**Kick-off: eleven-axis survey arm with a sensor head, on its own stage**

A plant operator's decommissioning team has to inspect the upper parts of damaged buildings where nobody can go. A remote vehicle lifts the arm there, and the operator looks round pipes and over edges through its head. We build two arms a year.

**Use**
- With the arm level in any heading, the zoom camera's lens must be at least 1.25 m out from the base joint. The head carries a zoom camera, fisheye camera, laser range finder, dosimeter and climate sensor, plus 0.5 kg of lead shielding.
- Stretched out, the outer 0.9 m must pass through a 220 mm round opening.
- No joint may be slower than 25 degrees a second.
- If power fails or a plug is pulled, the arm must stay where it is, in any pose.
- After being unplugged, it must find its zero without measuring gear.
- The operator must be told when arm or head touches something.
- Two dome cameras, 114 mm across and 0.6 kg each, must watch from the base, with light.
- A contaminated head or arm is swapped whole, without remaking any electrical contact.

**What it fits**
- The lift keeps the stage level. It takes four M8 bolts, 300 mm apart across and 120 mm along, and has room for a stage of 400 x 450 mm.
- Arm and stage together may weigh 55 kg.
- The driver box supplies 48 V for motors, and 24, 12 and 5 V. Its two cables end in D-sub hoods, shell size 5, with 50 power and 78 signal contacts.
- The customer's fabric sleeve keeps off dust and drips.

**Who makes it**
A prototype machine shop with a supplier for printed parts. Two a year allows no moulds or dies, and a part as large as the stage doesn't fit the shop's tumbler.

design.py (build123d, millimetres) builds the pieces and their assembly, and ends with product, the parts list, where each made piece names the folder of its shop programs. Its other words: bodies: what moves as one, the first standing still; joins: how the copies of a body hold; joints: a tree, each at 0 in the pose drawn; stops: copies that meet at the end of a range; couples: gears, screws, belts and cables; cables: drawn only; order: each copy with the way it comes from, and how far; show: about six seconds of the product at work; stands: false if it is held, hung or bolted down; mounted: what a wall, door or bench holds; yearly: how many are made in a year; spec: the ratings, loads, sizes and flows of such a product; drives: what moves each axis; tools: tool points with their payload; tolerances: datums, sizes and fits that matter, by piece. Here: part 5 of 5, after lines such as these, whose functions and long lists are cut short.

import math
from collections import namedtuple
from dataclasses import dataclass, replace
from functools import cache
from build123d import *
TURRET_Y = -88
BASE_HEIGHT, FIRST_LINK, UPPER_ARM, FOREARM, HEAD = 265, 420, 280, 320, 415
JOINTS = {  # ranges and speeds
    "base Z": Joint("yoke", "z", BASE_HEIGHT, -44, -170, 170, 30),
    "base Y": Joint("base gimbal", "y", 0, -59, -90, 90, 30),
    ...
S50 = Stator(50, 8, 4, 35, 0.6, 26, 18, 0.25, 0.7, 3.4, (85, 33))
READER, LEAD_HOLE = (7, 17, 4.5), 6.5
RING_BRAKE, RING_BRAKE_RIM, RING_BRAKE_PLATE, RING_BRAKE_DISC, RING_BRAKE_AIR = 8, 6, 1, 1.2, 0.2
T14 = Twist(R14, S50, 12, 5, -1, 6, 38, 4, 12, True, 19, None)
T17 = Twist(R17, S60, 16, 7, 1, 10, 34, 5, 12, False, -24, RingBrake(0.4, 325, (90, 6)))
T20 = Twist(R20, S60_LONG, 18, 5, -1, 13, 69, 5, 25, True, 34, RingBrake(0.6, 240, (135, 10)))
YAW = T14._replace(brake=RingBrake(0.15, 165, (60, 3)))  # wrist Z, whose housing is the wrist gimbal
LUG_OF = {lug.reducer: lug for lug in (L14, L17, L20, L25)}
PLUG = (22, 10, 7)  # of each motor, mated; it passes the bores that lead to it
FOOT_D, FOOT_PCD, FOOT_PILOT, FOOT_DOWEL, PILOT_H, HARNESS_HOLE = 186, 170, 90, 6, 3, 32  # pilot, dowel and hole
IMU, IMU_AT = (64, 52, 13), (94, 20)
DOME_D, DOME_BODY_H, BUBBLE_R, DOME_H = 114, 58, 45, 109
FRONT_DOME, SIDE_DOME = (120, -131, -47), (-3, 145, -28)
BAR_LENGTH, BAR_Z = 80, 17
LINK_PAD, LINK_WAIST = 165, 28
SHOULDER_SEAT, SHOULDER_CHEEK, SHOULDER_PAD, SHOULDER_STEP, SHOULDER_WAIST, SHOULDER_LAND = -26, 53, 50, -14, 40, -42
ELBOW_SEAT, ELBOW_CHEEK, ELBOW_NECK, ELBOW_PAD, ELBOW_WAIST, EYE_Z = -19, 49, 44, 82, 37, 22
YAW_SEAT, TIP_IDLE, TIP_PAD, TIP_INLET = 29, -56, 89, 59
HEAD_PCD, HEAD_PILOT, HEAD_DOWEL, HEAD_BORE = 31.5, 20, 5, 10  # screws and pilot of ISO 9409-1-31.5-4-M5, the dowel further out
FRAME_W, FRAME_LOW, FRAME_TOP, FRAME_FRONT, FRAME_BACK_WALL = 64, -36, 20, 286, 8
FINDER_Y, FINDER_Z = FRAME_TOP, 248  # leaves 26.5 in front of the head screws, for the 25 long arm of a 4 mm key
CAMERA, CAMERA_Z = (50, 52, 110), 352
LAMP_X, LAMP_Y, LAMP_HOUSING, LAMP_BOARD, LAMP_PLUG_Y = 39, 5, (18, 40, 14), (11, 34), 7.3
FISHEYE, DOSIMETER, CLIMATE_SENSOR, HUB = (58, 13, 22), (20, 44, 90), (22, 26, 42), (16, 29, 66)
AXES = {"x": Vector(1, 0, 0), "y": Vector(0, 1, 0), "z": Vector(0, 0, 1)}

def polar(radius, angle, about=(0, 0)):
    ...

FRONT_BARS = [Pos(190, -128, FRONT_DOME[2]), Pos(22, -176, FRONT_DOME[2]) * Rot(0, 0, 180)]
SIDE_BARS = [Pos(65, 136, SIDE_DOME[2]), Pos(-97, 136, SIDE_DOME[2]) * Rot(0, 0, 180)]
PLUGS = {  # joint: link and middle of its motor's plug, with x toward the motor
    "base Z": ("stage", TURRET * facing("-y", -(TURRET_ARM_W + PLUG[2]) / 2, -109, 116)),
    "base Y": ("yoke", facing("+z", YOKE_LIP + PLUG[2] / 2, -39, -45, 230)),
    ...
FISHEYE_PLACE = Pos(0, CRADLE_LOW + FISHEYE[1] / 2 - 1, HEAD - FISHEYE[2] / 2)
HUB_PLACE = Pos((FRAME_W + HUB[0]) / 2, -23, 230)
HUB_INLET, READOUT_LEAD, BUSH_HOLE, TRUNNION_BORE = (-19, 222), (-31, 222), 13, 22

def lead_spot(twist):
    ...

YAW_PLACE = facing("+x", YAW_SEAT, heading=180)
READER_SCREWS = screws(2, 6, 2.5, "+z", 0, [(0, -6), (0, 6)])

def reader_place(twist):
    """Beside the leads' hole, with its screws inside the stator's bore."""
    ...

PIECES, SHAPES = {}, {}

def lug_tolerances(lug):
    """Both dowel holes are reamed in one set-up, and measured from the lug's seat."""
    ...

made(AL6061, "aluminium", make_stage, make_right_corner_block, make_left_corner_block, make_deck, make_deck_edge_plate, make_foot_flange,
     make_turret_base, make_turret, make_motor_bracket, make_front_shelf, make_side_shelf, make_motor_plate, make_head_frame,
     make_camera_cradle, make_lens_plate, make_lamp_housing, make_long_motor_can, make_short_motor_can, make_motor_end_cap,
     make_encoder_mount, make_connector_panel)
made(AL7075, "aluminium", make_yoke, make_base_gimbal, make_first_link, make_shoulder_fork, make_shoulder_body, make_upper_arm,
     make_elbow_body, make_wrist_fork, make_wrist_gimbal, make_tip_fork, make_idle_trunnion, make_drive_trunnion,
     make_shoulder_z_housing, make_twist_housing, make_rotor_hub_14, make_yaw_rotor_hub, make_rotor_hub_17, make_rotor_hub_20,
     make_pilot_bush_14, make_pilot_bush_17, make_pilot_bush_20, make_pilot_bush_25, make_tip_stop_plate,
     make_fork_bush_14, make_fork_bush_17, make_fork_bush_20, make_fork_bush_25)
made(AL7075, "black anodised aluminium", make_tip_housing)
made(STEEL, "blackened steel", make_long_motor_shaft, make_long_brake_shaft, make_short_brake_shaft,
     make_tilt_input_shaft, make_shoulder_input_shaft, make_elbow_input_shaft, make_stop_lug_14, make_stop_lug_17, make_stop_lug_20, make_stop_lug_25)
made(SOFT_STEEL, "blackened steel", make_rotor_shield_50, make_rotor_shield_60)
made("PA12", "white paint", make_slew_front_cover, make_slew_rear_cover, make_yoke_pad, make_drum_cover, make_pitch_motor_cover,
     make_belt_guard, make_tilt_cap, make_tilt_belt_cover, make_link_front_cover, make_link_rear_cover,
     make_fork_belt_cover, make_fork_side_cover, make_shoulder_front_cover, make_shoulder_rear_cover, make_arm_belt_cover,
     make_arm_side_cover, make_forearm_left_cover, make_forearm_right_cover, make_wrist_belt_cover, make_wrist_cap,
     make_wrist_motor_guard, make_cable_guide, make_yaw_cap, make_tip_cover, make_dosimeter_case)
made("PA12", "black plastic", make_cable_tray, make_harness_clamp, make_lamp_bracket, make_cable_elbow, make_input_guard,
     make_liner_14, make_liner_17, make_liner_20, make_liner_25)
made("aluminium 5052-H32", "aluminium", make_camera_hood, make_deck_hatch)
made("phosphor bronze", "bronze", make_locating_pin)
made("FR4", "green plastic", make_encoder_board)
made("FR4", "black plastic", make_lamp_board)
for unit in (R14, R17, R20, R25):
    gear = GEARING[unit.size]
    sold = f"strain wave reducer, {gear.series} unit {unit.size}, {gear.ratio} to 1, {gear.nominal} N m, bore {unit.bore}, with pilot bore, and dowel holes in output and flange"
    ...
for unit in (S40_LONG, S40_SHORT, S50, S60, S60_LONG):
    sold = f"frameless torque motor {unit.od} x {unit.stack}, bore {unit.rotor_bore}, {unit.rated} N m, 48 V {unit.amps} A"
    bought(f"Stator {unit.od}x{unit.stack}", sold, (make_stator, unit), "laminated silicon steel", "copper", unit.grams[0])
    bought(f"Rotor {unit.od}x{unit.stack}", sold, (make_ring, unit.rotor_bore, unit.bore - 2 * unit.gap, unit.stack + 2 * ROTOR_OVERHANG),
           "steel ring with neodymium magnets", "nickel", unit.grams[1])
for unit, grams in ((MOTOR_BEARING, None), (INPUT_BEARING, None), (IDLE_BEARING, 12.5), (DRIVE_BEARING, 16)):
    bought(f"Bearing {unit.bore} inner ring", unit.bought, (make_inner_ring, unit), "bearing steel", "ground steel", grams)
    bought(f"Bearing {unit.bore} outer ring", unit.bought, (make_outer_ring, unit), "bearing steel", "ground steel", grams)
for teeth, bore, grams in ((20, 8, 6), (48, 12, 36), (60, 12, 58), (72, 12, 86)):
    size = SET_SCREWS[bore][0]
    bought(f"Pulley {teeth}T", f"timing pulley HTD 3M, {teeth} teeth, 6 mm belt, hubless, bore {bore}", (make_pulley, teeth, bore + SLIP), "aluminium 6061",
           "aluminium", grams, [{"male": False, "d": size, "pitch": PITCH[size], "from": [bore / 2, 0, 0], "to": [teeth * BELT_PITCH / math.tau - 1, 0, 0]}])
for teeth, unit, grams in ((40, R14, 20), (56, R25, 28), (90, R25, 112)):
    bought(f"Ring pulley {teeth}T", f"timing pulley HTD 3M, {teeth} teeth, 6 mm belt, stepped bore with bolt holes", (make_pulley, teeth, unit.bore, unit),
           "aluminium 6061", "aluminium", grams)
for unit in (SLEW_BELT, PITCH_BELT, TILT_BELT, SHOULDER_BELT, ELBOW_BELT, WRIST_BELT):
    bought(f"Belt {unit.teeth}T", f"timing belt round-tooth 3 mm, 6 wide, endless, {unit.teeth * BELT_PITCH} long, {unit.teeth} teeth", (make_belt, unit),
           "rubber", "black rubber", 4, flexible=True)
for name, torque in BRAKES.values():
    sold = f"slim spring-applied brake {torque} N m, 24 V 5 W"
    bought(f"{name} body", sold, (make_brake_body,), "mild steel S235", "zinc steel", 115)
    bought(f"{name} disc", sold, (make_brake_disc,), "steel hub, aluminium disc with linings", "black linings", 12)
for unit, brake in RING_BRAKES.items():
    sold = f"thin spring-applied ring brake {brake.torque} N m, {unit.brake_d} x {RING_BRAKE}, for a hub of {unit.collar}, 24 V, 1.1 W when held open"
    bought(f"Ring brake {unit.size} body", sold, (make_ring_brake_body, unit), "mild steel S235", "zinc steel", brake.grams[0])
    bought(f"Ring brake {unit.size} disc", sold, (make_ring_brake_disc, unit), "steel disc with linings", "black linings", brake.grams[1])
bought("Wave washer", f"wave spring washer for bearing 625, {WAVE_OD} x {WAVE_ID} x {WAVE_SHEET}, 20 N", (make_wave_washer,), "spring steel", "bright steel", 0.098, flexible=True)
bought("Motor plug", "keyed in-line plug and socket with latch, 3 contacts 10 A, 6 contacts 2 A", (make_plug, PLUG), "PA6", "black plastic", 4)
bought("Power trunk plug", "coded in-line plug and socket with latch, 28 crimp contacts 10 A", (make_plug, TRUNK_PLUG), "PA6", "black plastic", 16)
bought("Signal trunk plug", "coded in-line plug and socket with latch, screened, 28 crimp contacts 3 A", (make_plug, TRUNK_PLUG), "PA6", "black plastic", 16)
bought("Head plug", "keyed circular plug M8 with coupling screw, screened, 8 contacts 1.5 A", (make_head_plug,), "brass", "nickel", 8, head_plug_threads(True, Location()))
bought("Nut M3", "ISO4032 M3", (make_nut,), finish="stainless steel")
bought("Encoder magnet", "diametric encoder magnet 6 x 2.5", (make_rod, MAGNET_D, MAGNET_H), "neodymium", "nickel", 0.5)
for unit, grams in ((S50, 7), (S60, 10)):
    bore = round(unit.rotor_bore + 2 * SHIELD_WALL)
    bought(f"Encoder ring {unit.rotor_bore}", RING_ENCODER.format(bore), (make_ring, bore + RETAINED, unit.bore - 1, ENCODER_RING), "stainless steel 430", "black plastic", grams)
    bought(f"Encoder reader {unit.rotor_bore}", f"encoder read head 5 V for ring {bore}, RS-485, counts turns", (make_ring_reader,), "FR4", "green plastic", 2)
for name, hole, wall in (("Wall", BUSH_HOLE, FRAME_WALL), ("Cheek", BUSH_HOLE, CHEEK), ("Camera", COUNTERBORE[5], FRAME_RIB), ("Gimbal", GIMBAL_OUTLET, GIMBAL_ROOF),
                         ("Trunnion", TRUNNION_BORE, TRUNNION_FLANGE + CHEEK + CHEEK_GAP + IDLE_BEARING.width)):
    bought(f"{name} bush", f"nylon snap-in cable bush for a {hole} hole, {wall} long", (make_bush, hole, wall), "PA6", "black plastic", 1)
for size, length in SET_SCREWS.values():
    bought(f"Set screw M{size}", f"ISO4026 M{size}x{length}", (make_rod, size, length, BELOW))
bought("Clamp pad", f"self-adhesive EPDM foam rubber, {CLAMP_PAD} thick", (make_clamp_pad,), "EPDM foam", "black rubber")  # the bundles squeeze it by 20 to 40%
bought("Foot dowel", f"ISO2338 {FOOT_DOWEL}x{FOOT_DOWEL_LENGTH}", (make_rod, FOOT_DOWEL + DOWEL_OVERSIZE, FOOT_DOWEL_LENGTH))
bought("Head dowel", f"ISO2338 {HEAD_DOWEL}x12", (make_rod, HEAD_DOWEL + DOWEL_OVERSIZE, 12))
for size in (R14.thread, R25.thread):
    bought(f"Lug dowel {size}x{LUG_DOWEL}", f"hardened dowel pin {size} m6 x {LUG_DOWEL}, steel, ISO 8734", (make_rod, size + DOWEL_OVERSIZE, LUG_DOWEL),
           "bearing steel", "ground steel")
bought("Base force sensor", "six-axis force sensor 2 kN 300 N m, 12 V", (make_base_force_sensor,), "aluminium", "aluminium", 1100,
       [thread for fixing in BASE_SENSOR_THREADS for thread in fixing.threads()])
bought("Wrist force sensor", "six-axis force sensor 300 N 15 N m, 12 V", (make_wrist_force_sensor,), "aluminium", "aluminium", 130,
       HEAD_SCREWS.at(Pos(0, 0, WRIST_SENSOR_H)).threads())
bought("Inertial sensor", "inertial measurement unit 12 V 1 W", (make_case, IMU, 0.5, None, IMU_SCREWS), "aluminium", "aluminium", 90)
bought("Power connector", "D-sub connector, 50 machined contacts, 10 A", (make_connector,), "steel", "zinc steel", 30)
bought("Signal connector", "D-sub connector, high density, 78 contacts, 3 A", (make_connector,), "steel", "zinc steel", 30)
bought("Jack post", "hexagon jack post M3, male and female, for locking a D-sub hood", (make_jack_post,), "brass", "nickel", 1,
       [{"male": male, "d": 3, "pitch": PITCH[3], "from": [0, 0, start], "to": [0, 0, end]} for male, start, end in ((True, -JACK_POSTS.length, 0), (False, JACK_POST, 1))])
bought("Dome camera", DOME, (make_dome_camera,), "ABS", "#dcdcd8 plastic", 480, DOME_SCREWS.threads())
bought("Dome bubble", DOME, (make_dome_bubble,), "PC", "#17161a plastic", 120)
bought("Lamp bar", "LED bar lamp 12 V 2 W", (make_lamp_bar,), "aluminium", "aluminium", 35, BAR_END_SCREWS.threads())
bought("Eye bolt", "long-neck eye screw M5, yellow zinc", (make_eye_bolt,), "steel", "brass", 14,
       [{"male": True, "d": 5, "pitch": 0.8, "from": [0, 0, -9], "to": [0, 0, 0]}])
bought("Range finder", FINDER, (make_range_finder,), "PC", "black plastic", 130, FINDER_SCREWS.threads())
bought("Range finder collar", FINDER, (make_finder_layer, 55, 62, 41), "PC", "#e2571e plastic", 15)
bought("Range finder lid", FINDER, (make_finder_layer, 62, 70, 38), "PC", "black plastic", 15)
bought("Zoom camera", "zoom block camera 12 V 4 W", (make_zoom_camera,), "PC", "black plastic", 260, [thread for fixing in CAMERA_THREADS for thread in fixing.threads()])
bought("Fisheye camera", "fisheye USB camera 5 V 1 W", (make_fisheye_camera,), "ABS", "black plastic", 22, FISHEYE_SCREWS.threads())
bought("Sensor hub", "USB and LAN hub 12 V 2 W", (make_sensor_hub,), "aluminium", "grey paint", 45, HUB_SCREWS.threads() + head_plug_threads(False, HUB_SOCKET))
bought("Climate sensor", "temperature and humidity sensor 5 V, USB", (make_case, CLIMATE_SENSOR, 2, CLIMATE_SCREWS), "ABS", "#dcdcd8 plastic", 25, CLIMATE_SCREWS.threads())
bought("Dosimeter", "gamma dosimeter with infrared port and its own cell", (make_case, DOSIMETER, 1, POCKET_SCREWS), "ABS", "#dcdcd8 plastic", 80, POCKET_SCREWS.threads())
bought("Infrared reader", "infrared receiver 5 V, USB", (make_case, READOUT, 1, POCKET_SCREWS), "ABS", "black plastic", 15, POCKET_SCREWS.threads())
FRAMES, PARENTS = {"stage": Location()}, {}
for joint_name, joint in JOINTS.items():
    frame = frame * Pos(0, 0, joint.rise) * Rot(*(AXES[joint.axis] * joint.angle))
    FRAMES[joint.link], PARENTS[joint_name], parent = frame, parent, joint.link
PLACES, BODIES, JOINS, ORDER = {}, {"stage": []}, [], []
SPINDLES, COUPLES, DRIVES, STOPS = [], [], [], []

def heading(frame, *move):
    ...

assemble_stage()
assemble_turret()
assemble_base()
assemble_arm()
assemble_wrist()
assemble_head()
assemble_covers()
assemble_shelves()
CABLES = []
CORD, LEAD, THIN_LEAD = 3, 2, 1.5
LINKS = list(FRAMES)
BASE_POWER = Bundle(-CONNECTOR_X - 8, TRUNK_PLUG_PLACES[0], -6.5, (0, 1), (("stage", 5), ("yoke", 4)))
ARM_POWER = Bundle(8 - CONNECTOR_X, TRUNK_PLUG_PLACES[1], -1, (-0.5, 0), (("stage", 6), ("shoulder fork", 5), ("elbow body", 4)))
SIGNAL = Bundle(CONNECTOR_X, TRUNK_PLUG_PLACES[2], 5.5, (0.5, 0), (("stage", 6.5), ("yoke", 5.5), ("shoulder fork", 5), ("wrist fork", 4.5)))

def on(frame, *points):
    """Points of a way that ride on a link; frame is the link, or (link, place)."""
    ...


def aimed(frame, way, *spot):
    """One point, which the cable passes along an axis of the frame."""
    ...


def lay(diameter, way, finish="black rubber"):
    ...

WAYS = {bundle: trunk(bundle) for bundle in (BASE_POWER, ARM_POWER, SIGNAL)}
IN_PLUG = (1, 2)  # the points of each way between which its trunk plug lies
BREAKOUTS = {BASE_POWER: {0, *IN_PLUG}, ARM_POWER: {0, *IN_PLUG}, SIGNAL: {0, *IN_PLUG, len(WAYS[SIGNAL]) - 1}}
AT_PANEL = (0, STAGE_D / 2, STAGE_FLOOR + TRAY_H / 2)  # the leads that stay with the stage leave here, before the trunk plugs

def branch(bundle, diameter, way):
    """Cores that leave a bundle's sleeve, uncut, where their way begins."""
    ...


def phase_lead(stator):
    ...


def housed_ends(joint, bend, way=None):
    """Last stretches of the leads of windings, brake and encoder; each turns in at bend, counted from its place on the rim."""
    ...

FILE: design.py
def twist_ends(link, twist, pad, through=True):
    """Straight up the sleeve in the housing's floor, to the windings and to the reader beside it."""
    frame, x, mouth = (link, FRAMES[link] * Pos(0, 0, pad - twist.foot)), lead_spot(twist)[0], twist.foot - twist.pad * through + 2
    coils = twist.stator_seat - twist.stator.overhang
    outer, inner, reader = x + twist.lead_side, x - twist.lead_side, reader_place(twist).position.X + twist.lead_side * READER[0] / 2
    return [(phase_lead(twist.stator), aimed(frame, "+z", outer, 0, mouth) + on(frame, (outer, 0, coils))),
            (THIN_LEAD, aimed(frame, "+z", inner, 0, mouth) + on(frame, (inner, 0, twist.reader_seat - 2), (reader, 0, twist.reader_seat + 3)))]


def yaw_ends():
    coils, reader = YAW_SEAT + YAW.stator_seat - S50.overhang, YAW_SEAT + YAW.reader_seat + READER_SCREWS.grip
    return [(phase_lead(S50), aimed("wrist gimbal", "+x", coils, 21.5, -2)),
            (THIN_LEAD, on("wrist gimbal", (reader, 16, 9)) + aimed("wrist gimbal", "-y", reader, READER[1] / 2, 16))]


def brake_end(link, twist, place, outside=True):
    """Up between housing and cover, and in through the sleeve to the brake's rim."""
    frame, z = (link, FRAMES[link] * place * Rot(0, 0, twist.brake.lead)), twist.reducer.tail + RING_BRAKE / 2
    rim, beside = twist.reducer.brake_d / 2, twist.barrel / 2 + THIN_LEAD / 2 + 0.5
    return aimed(frame, "+z", beside, 0, z - (beside - rim)) * outside + aimed(frame, "-x", rim, 0, z)


def wire_brake(joint, shift, tail, end):
    """A ring brake's lead takes a way of its own from the motor's plug."""
    link, place = PLUGS[joint]
    lay(THIN_LEAD, aimed((link, FRAMES[link] * place), "+x", PLUG[0] / 2, shift, 0) + on(link, *tail) + end)


def wire_motor(joint, ends, feed, tail):
    """Power and signal run along feed to the motor's plug, and the motor's own leads from there along tail to their ends."""
    link, place = PLUGS[joint]
    plug = FRAMES[link] * place

    def beside(points, shift):
        return on((link, Pos(*heading(plug, 0, shift, 0)) * FRAMES[link]), *points)

    power = BASE_POWER if LINKS.index(link) <= LINKS.index("first link") else ARM_POWER
    for bundle, diameter, shift in ((power, ends[0][0], -1.25), (SIGNAL, LEAD, 1.25)):
        branch(bundle, diameter, on(link, feed[0]) + beside(feed[1:], shift) + aimed((link, plug), "+x", -PLUG[0] / 2, shift, 0))
    for (diameter, end), shift in zip(ends, range(1 - len(ends), len(ends), 2)):
        lay(diameter, aimed((link, plug), "+x", PLUG[0] / 2, shift, 0) + beside(tail, shift) + end)


def wire_arm():
    wire_motor("base Z", housed_ends("base Z", (8, 8, -9)),
               [AT_PANEL, (-40, 160, 39), (-49, 120, 37), (-46, -20, 35), (-63, -53, 36), (-97, -68, 47), (-120, -76, 48), (-130, -82, 61), (-130, -105, 85), (-131, -119, 108)],
               [(-88, -121, 125), (-96, -118, 150)])
    wire_motor("base Y", housed_ends("base Y", (22, 0, -6)), [(2, 0, -104), (-16, -9, -85), (-22, -26, -83)], [(-62, -74, -71), (-69, -100, -70), (-60, -148, -81)])
    wire_motor("base X", housed_ends("base X", (9, -4, 0)), [(0, 25, 145), (-12, 6, 146), (-21, -13, 147)], [(20, -28, 141), (11, -33, 128)])
    wire_motor("shoulder Z", twist_ends("first link", T20, LINK_PAD), [(0, 25, 145), (-8, -2, 142), (-16, -25, 125), (-17, -27, 98), (-28, -27, 92)],
               [(-30, -9, 140)])
    wire_motor("shoulder Y", housed_ends("shoulder Y", (10, -1, -7)), [(-1, -2, -159), (12, 12, -140), (22, 31, -128)], [(-20, 29, -129), (-10, 17, -132)])
    wire_motor("shoulder X", twist_ends("shoulder body", T17, SHOULDER_PAD, through=False), [(0, 22, -48), (24, 10, -39), (40, -6, -23)],
               [(39, -8, 33), (34, -5, 40)])
    wire_motor("elbow Y", housed_ends("elbow Y", (11, 1, -6)), [(1, -2, -134), (6, 13, -116), (10, 33, -108), (9, 35, -78)], [(-31, 27, -65), (-23, 19, -60)])
    wire_motor("wrist X", twist_ends("elbow body", T17, ELBOW_PAD), [(43, 26, 6), (46, 17, 27)], [(46, -26, 39), (40, -17, 55), (28, -3, 64)])
    wire_motor("wrist Y", housed_ends("wrist Y", (4.9, 4.9, 0), "-y"), [(0, 4, -142), (-8, 22, -135), (-22, 32, -136)], [(-20, -13.5, -135)])
    wire_motor("wrist Z", yaw_ends(), [(-5, 35, 0), (-24, 32, -4), (-31, 32, -16), (-25, 33, -28)],
               [(16, 25, -30), (10, 17, -33), (-20, 24, -31), (-34, 29, -23), (-33, 29, -7), (-27, 22, -3)])
    wire_motor("tip X", twist_ends("tip fork", T14, TIP_PAD), [(-46, -3, 0), (-64, -5, 5), (-66, -15, 20)],
               [(-62, -10, 61), (-56, -1, 61), (-34, -3, 67), (-22, -2, 76)])


def wire_ring_brakes():
    wire_brake("shoulder Z", 3, [(-33, -31, 135), (-23.5, -35, 152), (-20.5, -35.5, 174)], brake_end("first link", T20, Pos(0, 0, LINK_PAD - T20.foot)))
    wire_brake("shoulder X", 3, [(42.5, -12, 25), (38.5, -9.5, 35.5), (34.8, -5.5, 42.5), (35.1, -6, 52), (33.6, -13, 64)],
               brake_end("shoulder body", T17, Pos(0, 0, SHOULDER_PAD - T17.foot)))
    wire_brake("wrist X", -3, [(45, -23.5, 38), (36, -22.5, 53), (30.3, -21.1, 71), (29.8, -20.9, 86)], brake_end("elbow body", T17, Pos(0, 0, ELBOW_PAD - T17.foot)))
    wire_brake("wrist Z", 3, [(14.5, 24.5, -32), (8, 19, -35), (-16, 25.5, -32), (-27.5, 28, -23), (-28, 28, -12), (-22, 29.8, -5.6), (-5, 30.3, -6.4)],
               brake_end("wrist gimbal", YAW, YAW_PLACE, outside=False))


def wire_base():
    branch(SIGNAL, LEAD, on("stage", AT_PANEL, (43, 130, 30), (40, 50, 30), (22, -50, 31), (9, -84, 41), (9, -88, 58)) + aimed("stage", "+x", HARNESS_HOLE / 2, TURRET_Y, 68))
    branch(SIGNAL, CORD, on("stage", AT_PANEL, (48, 135, 34), (44, 55, 34), (40, 32, 44), (42, 27, 66), (62, 4, 90), (88, -22, 98))
           + aimed("stage", "-y", IMU_AT[0], TURRET_Y + IMU_AT[1] + IMU[1] / 2, 98))
    behind_yoke = [(2, 0, -104), (-21, 2, -87), (-42, -29, -76), (-66, -62, -67), (-72, -100, -68), (-45, -124, -64), (20, -128, -59), (95, -130, -60), (113, -131, -58)]
    for dome, bars, way in ((FRONT_DOME, FRONT_BARS, behind_yoke), (SIDE_DOME, SIDE_BARS, [(-1, 57, -58), (2, 90, -51), (-1, 125, -44), (-3, 140, -38)])):
        branch(SIGNAL, CORD, on("yoke", *way) + aimed("yoke", "+z", *dome))
        for bar in bars:  # each lamp hangs on its camera's switched output; the foremost has its spare cord in a loop
            x, y, _ = (bar.inverse() * Pos(*dome)).position
            outlet = polar(DOME_D / 2, math.degrees(math.atan2(-24 - y, -9 - x)), (x, y))
            loop = [(-13, -32, 13), (-13, -52, 11), (-2, -65, 0), (12, -58, -13), (20, -40, -11), (19, -28, 4), (8, -26, BAR_Z - 3)]
            lay(CORD, on(("yoke", FRAMES["yoke"] * bar), (*outlet, BAR_Z - 2), *(loop if bar is FRONT_BARS[0] else [(-9, -24, BAR_Z)])))


def wire_head():
    def from_hub(x, z, *points):
        return aimed("head", "+y", x, HUB_PLACE.position.Y + HUB[1] / 2, z) + on("head", *points)

    white, red, plug = "white plastic", "#b8452f plastic", (LAMP_Y + LAMP_PLUG_Y, HEAD + 1.5)
    branch(SIGNAL, LEAD, on("head", (-2, -1, 165), (0, 0, 178), (HEAD_BORE / 2, 0, 183)))
    lay(CORD, from_hub(43, 211, (40, 10, 216), (36, 28, 232)) + aimed("head", "-x", 25, FINDER_Y + 11, FINDER_Z - 11))
    lay(CORD, from_hub(42, 226, (44, 8, 234), (45, 12, 256), (32, 8, 266), (17, 10, 270), (11, 11, 282), (11, 11, CAMERA_Z - CAMERA[2] / 2)), white)
    lay(CORD, aimed("head", "+z", 40, -18, HUB_PLACE.position.Z + HUB[2] / 2)
        + on("head", (38, -25, 294), (27, -36, 315), (8, -37, 345), (0, -37, 378), (0, FISHEYE_PLACE.position.Y, HEAD - FISHEYE[2])), white)
    lay(LEAD, from_hub(38, 240, (39, 2, 248), (39, 3, 261), (29, 3, 267), (-31, 5, 267), (-38, 7, 279), (-54, 7, 294), (-58, 7, 309)), white)
    lay(LEAD, aimed("head", "-x", FRAME_W / 2, *READOUT_LEAD) + on("head", (0, -28, 217), (-30, -23, 210), (-44, -35, 195), (-54, -36, 173), (-56, -26, 165)))
    lay(LEAD, from_hub(46, 204, (47, 12, 212), (44, 19, 245), (42, 18, 276), (40, 2, 288), (37, -16, 304), (38, -12, 345), (53, 10, 398), (52, 12, 414))
        + aimed("head", "-x", LAMP_X + 3.5, *plug), red)
    lay(LEAD, from_hub(46, 218, (49, 1, 228), (52, -3, 256), (49, -1, 276), (41, 7, 275), (29, 8, 264), (-28, 9, 265), (-39, 6, 275), (-35, -2, 296), (-31, -11, 341),
                       (-38, -10, 382), (-54, 10, 402), (-51, 12, 415)) + aimed("head", "+x", -LAMP_X - 1, *plug), red)


def lay_bundles():
    for bundle, way in WAYS.items():
        breakouts = sorted(BREAKOUTS[bundle])
        for start, end in zip(breakouts, breakouts[1:]):
            if (start, end) != IN_PLUG:
                lay(bundle.size(way[start].link), way[start:end + 1])


wire_arm()
wire_ring_brakes()
wire_base()
wire_head()
lay_bundles()

def copies(piece):
    maker, *sizes = SHAPES[piece]
    shape = maker(*sizes)
    return [place * shape for place in PLACES[piece]]


if __name__ == "__main__":
    assembly = Compound(children=[
        *copies("Stage"),  # Stage
        *copies("Right corner block"),  # Right corner block
        *copies("Left corner block"),  # Left corner block
        *copies("Deck"),  # Deck
        *copies("Deck edge plate"),  # Deck edge plate
        *copies("Foot flange"),  # Foot flange
        *copies("Turret base"),  # Turret base
        *copies("Turret"),  # Turret
        *copies("Motor bracket"),  # Motor bracket
        *copies("Front shelf"),  # Front shelf
        *copies("Side shelf"),  # Side shelf
        *copies("Motor plate"),  # Motor plate
        *copies("Head frame"),  # Head frame
        *copies("Camera cradle"),  # Camera cradle
        *copies("Lens plate"),  # Lens plate
        *copies("Lamp housing"),  # Lamp housing
        *copies("Long motor can"),  # Long motor can
        *copies("Short motor can"),  # Short motor can
        *copies("Motor end cap"),  # Motor end cap
        *copies("Encoder mount"),  # Encoder mount
        *copies("Connector panel"),  # Connector panel
        *copies("Yoke"),  # Yoke
        *copies("Base gimbal"),  # Base gimbal
        *copies("First link"),  # First link
        *copies("Shoulder fork"),  # Shoulder fork
        *copies("Shoulder body"),  # Shoulder body
        *copies("Upper arm"),  # Upper arm
        *copies("Elbow body"),  # Elbow body
        *copies("Wrist fork"),  # Wrist fork
        *copies("Wrist gimbal"),  # Wrist gimbal
        *copies("Tip fork"),  # Tip fork
        *copies("Idle trunnion"),  # Idle trunnion
        *copies("Drive trunnion"),  # Drive trunnion
        *copies("Shoulder z housing"),  # Shoulder z housing
        *copies("Twist housing"),  # Twist housing
        *copies("Rotor hub 14"),  # Rotor hub 14
        *copies("Yaw rotor hub"),  # Yaw rotor hub
        *copies("Rotor hub 17"),  # Rotor hub 17
        *copies("Rotor hub 20"),  # Rotor hub 20
        *copies("Pilot bush 14"),  # Pilot bush 14
        *copies("Pilot bush 17"),  # Pilot bush 17
        *copies("Pilot bush 20"),  # Pilot bush 20
        *copies("Pilot bush 25"),  # Pilot bush 25
        *copies("Tip stop plate"),  # Tip stop plate
        *copies("Fork bush 14"),  # Fork bush 14
        *copies("Fork bush 17"),  # Fork bush 17
        *copies("Fork bush 20"),  # Fork bush 20
        *copies("Fork bush 25"),  # Fork bush 25
        *copies("Tip housing"),  # Tip housing
        *copies("Long motor shaft"),  # Long motor shaft
        *copies("Long brake shaft"),  # Long brake shaft
        *copies("Short brake shaft"),  # Short brake shaft
        *copies("Tilt input shaft"),  # Tilt input shaft
        *copies("Shoulder input shaft"),  # Shoulder input shaft
        *copies("Elbow input shaft"),  # Elbow input shaft
        *copies("Stop lug 14"),  # Stop lug 14
        *copies("Stop lug 17"),  # Stop lug 17
        *copies("Stop lug 20"),  # Stop lug 20
        *copies("Stop lug 25"),  # Stop lug 25
        *copies("Rotor shield 50"),  # Rotor shield 50
        *copies("Rotor shield 60"),  # Rotor shield 60
        *copies("Slew front cover"),  # Slew front cover
        *copies("Slew rear cover"),  # Slew rear cover
        *copies("Yoke pad"),  # Yoke pad
        *copies("Drum cover"),  # Drum cover
        *copies("Pitch motor cover"),  # Pitch motor cover
        *copies("Belt guard"),  # Belt guard
        *copies("Tilt cap"),  # Tilt cap
        *copies("Tilt belt cover"),  # Tilt belt cover
        *copies("Link front cover"),  # Link front cover
        *copies("Link rear cover"),  # Link rear cover
        *copies("Fork belt cover"),  # Fork belt cover
        *copies("Fork side cover"),  # Fork side cover
        *copies("Shoulder front cover"),  # Shoulder front cover
        *copies("Shoulder rear cover"),  # Shoulder rear cover
        *copies("Arm belt cover"),  # Arm belt cover
        *copies("Arm side cover"),  # Arm side cover
        *copies("Forearm left cover"),  # Forearm left cover
        *copies("Forearm right cover"),  # Forearm right cover
        *copies("Wrist belt cover"),  # Wrist belt cover
        *copies("Wrist cap"),  # Wrist cap
        *copies("Wrist motor guard"),  # Wrist motor guard
        *copies("Cable guide"),  # Cable guide
        *copies("Yaw cap"),  # Yaw cap
        *copies("Tip cover"),  # Tip cover
        *copies("Dosimeter case"),  # Dosimeter case
        *copies("Cable tray"),  # Cable tray
        *copies("Harness clamp"),  # Harness clamp
        *copies("Lamp bracket"),  # Lamp bracket
        *copies("Cable elbow"),  # Cable elbow
        *copies("Input guard"),  # Input guard
        *copies("Liner 14"),  # Liner 14
        *copies("Liner 17"),  # Liner 17
        *copies("Liner 20"),  # Liner 20
        *copies("Liner 25"),  # Liner 25
        *copies("Camera hood"),  # Camera hood
        *copies("Deck hatch"),  # Deck hatch
        *copies("Locating pin"),  # Locating pin
        *copies("Encoder board"),  # Encoder board
        *copies("Lamp board"),  # Lamp board
        *copies("Reducer 14 housing"),  # Reducer 14 housing
        *copies("Reducer 14 output"),  # Reducer 14 output
        *copies("Reducer 14 input"),  # Reducer 14 input
        *copies("Reducer 17 housing"),  # Reducer 17 housing
        *copies("Reducer 17 output"),  # Reducer 17 output
        *copies("Reducer 17 input"),  # Reducer 17 input
        *copies("Reducer 20 housing"),  # Reducer 20 housing
        *copies("Reducer 20 output"),  # Reducer 20 output
        *copies("Reducer 20 input"),  # Reducer 20 input
        *copies("Reducer 25 housing"),  # Reducer 25 housing
        *copies("Reducer 25 output"),  # Reducer 25 output
        *copies("Reducer 25 input"),  # Reducer 25 input
        *copies("Stator 40x24"),  # Stator 40x24
        *copies("Rotor 40x24"),  # Rotor 40x24
        *copies("Stator 40x12"),  # Stator 40x12
        *copies("Rotor 40x12"),  # Rotor 40x12
        *copies("Stator 50x8"),  # Stator 50x8
        *copies("Rotor 50x8"),  # Rotor 50x8
        *copies("Stator 60x10"),  # Stator 60x10
        *copies("Rotor 60x10"),  # Rotor 60x10
        *copies("Stator 60x13"),  # Stator 60x13
        *copies("Rotor 60x13"),  # Rotor 60x13
        *copies("Bearing 8 inner ring"),  # Bearing 8 inner ring
        *copies("Bearing 8 outer ring"),  # Bearing 8 outer ring
        *copies("Bearing 12 inner ring"),  # Bearing 12 inner ring
        *copies("Bearing 12 outer ring"),  # Bearing 12 outer ring
        *copies("Bearing 30 inner ring"),  # Bearing 30 inner ring
        *copies("Bearing 30 outer ring"),  # Bearing 30 outer ring
        *copies("Bearing 40 inner ring"),  # Bearing 40 inner ring
        *copies("Bearing 40 outer ring"),  # Bearing 40 outer ring
        *copies("Pulley 20T"),  # Pulley 20T
        *copies("Pulley 48T"),  # Pulley 48T
        *copies("Pulley 60T"),  # Pulley 60T
        *copies("Pulley 72T"),  # Pulley 72T
        *copies("Ring pulley 40T"),  # Ring pulley 40T
        *copies("Ring pulley 56T"),  # Ring pulley 56T
        *copies("Ring pulley 90T"),  # Ring pulley 90T
        *copies("Belt 110T"),  # Belt 110T
        *copies("Belt 113T"),  # Belt 113T
        *copies("Belt 123T"),  # Belt 123T
        *copies("Belt 96T"),  # Belt 96T
        *copies("Belt 109T"),  # Belt 109T
        *copies("Belt 102T"),  # Belt 102T
        *copies("Brake body"),  # Brake body
        *copies("Brake disc"),  # Brake disc
        *copies("Elbow brake body"),  # Elbow brake body
        *copies("Elbow brake disc"),  # Elbow brake disc
        *copies("Wrist brake body"),  # Wrist brake body
        *copies("Wrist brake disc"),  # Wrist brake disc
        *copies("Ring brake 14 body"),  # Ring brake 14 body
        *copies("Ring brake 14 disc"),  # Ring brake 14 disc
        *copies("Ring brake 17 body"),  # Ring brake 17 body
        *copies("Ring brake 17 disc"),  # Ring brake 17 disc
        *copies("Ring brake 20 body"),  # Ring brake 20 body
        *copies("Ring brake 20 disc"),  # Ring brake 20 disc
        *copies("Wave washer"),  # Wave washer
        *copies("Motor plug"),  # Motor plug
        *copies("Power trunk plug"),  # Power trunk plug
        *copies("Signal trunk plug"),  # Signal trunk plug
        *copies("Head plug"),  # Head plug
        *copies("Nut M3"),  # Nut M3
        *copies("Encoder magnet"),  # Encoder magnet
        *copies("Encoder ring 26"),  # Encoder ring 26
        *copies("Encoder reader 26"),  # Encoder reader 26
        *copies("Encoder ring 33"),  # Encoder ring 33
        *copies("Encoder reader 33"),  # Encoder reader 33
        *copies("Wall bush"),  # Wall bush
        *copies("Cheek bush"),  # Cheek bush
        *copies("Camera bush"),  # Camera bush
        *copies("Gimbal bush"),  # Gimbal bush
        *copies("Trunnion bush"),  # Trunnion bush
        *copies("Set screw M3"),  # Set screw M3
        *copies("Set screw M4"),  # Set screw M4
        *copies("Clamp pad"),  # Clamp pad
        *copies("Foot dowel"),  # Foot dowel
        *copies("Head dowel"),  # Head dowel
        *copies("Lug dowel 3x10"),  # Lug dowel 3x10
        *copies("Lug dowel 4x10"),  # Lug dowel 4x10
        *copies("Base force sensor"),  # Base force sensor
        *copies("Wrist force sensor"),  # Wrist force sensor
        *copies("Inertial sensor"),  # Inertial sensor
        *copies("Power connector"),  # Power connector
        *copies("Signal connector"),  # Signal connector
        *copies("Jack post"),  # Jack post
        *copies("Dome camera"),  # Dome camera
        *copies("Dome bubble"),  # Dome bubble
        *copies("Lamp bar"),  # Lamp bar
        *copies("Eye bolt"),  # Eye bolt
        *copies("Range finder"),  # Range finder
        *copies("Range finder collar"),  # Range finder collar
        *copies("Range finder lid"),  # Range finder lid
        *copies("Zoom camera"),  # Zoom camera
        *copies("Fisheye camera"),  # Fisheye camera
        *copies("Sensor hub"),  # Sensor hub
        *copies("Climate sensor"),  # Climate sensor
        *copies("Dosimeter"),  # Dosimeter
        *copies("Infrared reader"),  # Infrared reader
        *copies("Button screw M3x8"),  # Button screw M3x8
        *copies("Cap screw M4x25"),  # Cap screw M4x25
        *copies("Cap screw M6x16"),  # Cap screw M6x16
        *copies("Button screw M3x25"),  # Button screw M3x25
        *copies("Button screw M4x12"),  # Button screw M4x12
        *copies("Cap screw M4x20"),  # Cap screw M4x20
        *copies("Cap screw M4x16"),  # Cap screw M4x16
        *copies("Lead sleeve 4.5x5"),  # Lead sleeve 4.5x5
        *copies("Cap screw M2.5x16"),  # Cap screw M2.5x16
        *copies("Cap screw M2x6"),  # Cap screw M2x6
        *copies("Flanged screw M3x12"),  # Flanged screw M3x12
        *copies("Cap screw M5x35"),  # Cap screw M5x35
        *copies("Dowel 4x16"),  # Dowel 4x16
        *copies("Cap screw M2.5x30"),  # Cap screw M2.5x30
        *copies("Cap screw M5x45"),  # Cap screw M5x45
        *copies("Cable clip 12"),  # Cable clip 12
        *copies("Cap screw M3x8"),  # Cap screw M3x8
        *copies("Dowel 5x10"),  # Dowel 5x10
        *copies("Lead sleeve 6.5x17"),  # Lead sleeve 6.5x17
        *copies("Lead sleeve 6.5x2.5"),  # Lead sleeve 6.5x2.5
        *copies("Cap screw M3x25"),  # Cap screw M3x25
        *copies("Cap screw M3x14"),  # Cap screw M3x14
        *copies("Cap screw M5x25"),  # Cap screw M5x25
        *copies("Button screw M4x8"),  # Button screw M4x8
        *copies("Stop pin 8x20"),  # Stop pin 8x20
        *copies("Flanged screw M3x16"),  # Flanged screw M3x16
        *copies("Cable clip 10"),  # Cable clip 10
        *copies("Stop pin 6x16"),  # Stop pin 6x16
        *copies("Lead sleeve 6.5x6"),  # Lead sleeve 6.5x6
        *copies("Cap screw M5x12"),  # Cap screw M5x12
        *copies("Cap screw M3x22"),  # Cap screw M3x22
        *copies("Cap screw M3x12"),  # Cap screw M3x12
        *copies("Dowel 4x12"),  # Dowel 4x12
        *copies("Stop pin 5x16"),  # Stop pin 5x16
        *copies("Lead sleeve 6.5x16"),  # Lead sleeve 6.5x16
        *copies("Flanged screw M3x10"),  # Flanged screw M3x10
        *copies("Cap screw M3x10"),  # Cap screw M3x10
        *copies("Stop pin 4x16"),  # Stop pin 4x16
        *copies("Cap screw M3x20"),  # Cap screw M3x20
        *copies("Dowel 4x10"),  # Dowel 4x10
        *copies("Lead sleeve 6.5x11"),  # Lead sleeve 6.5x11
        *copies("Cap screw M3x16"),  # Cap screw M3x16
        *copies("Cap screw M5x10"),  # Cap screw M5x10
        *copies("Button screw M3x6"),  # Button screw M3x6
        *copies("Cap screw M3x45"),  # Cap screw M3x45
        *copies("Cap screw M2x4"),  # Cap screw M2x4
        *copies("Button screw M3x12"),  # Button screw M3x12
        *copies("Button screw M3x16"),  # Button screw M3x16
        *copies("Cap screw M5x20"),  # Cap screw M5x20
        *copies("Cap screw M4x12"),  # Cap screw M4x12
        *copies("Button screw M3x10"),  # Button screw M3x10
        *copies("Cap screw M5x16"),  # Cap screw M5x16
    ])

product = {
    "name": "Eleven-axis survey arm",
    "yearly": 2,
    "pieces": PIECES,
    "bodies": BODIES,
    "joins": JOINS,  # every screw also has medium-strength thread locker
    "joints": [{"name": name, "type": "hinge", "on": PARENTS[name], "moves": joint.link, "at": list(FRAMES[joint.link].position),
                "axis": heading(FRAMES[joint.link], *AXES[joint.axis]), "range": [joint.low - joint.angle, joint.high - joint.angle]}
               for name, joint in JOINTS.items()] + SPINDLES,
    "stops": STOPS,
    "couples": COUPLES,
    "drives": DRIVES,
    # The payload is the dosimeter's lead shield, on the head frame's ledge 190 behind the lens; it is counted at the lens
    "tools": [{"on": "Lens plate-1", "at": list((FRAMES["head"] * Pos(0, 0, HEAD)).position), "payload_kg": 0.5}],
    # All rails come, each through its fuse, from the driver box behind the mast, which is not part of the arm. The stop button
    #   ramps the drives down and drops a contactor, which cuts 48 V and 24 V. Dropped, or without power, its back contacts
    #   short each motor's phases, and the nine spring-applied brakes close and hold the arm; so they do if a plug is pulled.
    #   Base Z, which stands upright, and tip X, about which the head is nearly balanced, have no brake.
    # Power connector, 47 of 50 contacts: 48 V phases of eleven servo drivers (5 A rated on base Z, Y, X and shoulder Y, 5.5 A on
    #   shoulder Z, X and wrist X, 2.6 A on elbow and wrist Y, 3.4 A on wrist Z and tip X; peaks limited to 10 A and by I2t), four
    #   24 V 0.2 A brake outputs (base Y, base X, shoulder Y, elbow), two brake outputs that give 24 V for 0.2 s and then hold at 8 V (0.4 A
    #   to shoulder Z; 1.5 A to shoulder X and wrist X, Y and Z in parallel), each with a second release feed in the box, and two to earth.
    #   The base bundle serves base Z to shoulder Z, the arm bundle the rest: ETFE cores of AWG 22, AWG 24 under 4 A, AWG 26 to brakes.
    # Signal connector, 3 A a contact; its screened bundle has 24 cores, 16 beyond the yoke and 12 in the wrist:
    #   5 V 0.6 A (AWG 26) to the eleven encoders, which count their motors' turns; a battery in the box keeps it up,
    #   and an arm that was unplugged is zeroed again on its hard stops, slowly: base X first, with base Y within 45 of upright,
    #   then base Y with base X at 0; likewise wrist Z with wrist Y within 28 of straight, then wrist Y;
    #   three RS-485 pairs (AWG 30) for the encoders of base Z to shoulder Z, shoulder Y to wrist X, and wrist Y to tip X;
    #   12 V 4 A (AWG 22, two contacts a pole) to domes, lamps, force sensors, inertial sensor, zoom camera and the head's hub;
    #   a CAN pair for the force and inertial sensors, and two LAN pairs to each dome and to the hub.
    #   The hub gives 5 V 1 A and USB to range finder, fisheye camera, climate sensor and infrared reader.
    # The three bundles part under the deck's hatch (16, 28 and 27 contacts, coded apart), and the head at its hub (12 V and LAN).
    # Phases, brake and encoder of each axis part at one keyed plug. The dosimeter runs on its own cell and is read by infrared.
    "cables": CABLES,
    "order": ORDER,
    "show": [
        {"move": {"base Z": 44, "base Y": 50, "base X": -23, "shoulder Z": -28, "shoulder Y": -15, "shoulder X": 42, "elbow Y": -85,
                  "wrist X": -68, "wrist Y": 35, "wrist Z": -11}, "seconds": 2.2},
        {"move": {"base Z": 80, "base Y": 65, "shoulder Y": 25, "wrist Y": -40, "wrist Z": 20, "tip X": 60}, "seconds": 1.6},
        {"move": {"base Z": 45, "shoulder Z": -70, "wrist Y": 0, "wrist Z": -40, "tip X": -25}, "seconds": 1.6},
        {"move": {name: 0 for name in JOINTS}, "seconds": 2.3},
    ],
    "tolerances": {f"Stop lug {reducer.size}": lug_tolerances(lug) for reducer, lug in LUG_OF.items()},
    "stands": False,
    "mounted": ["Stage-1"],
    "spec": {"grams": 42000, "volts": 48},
}
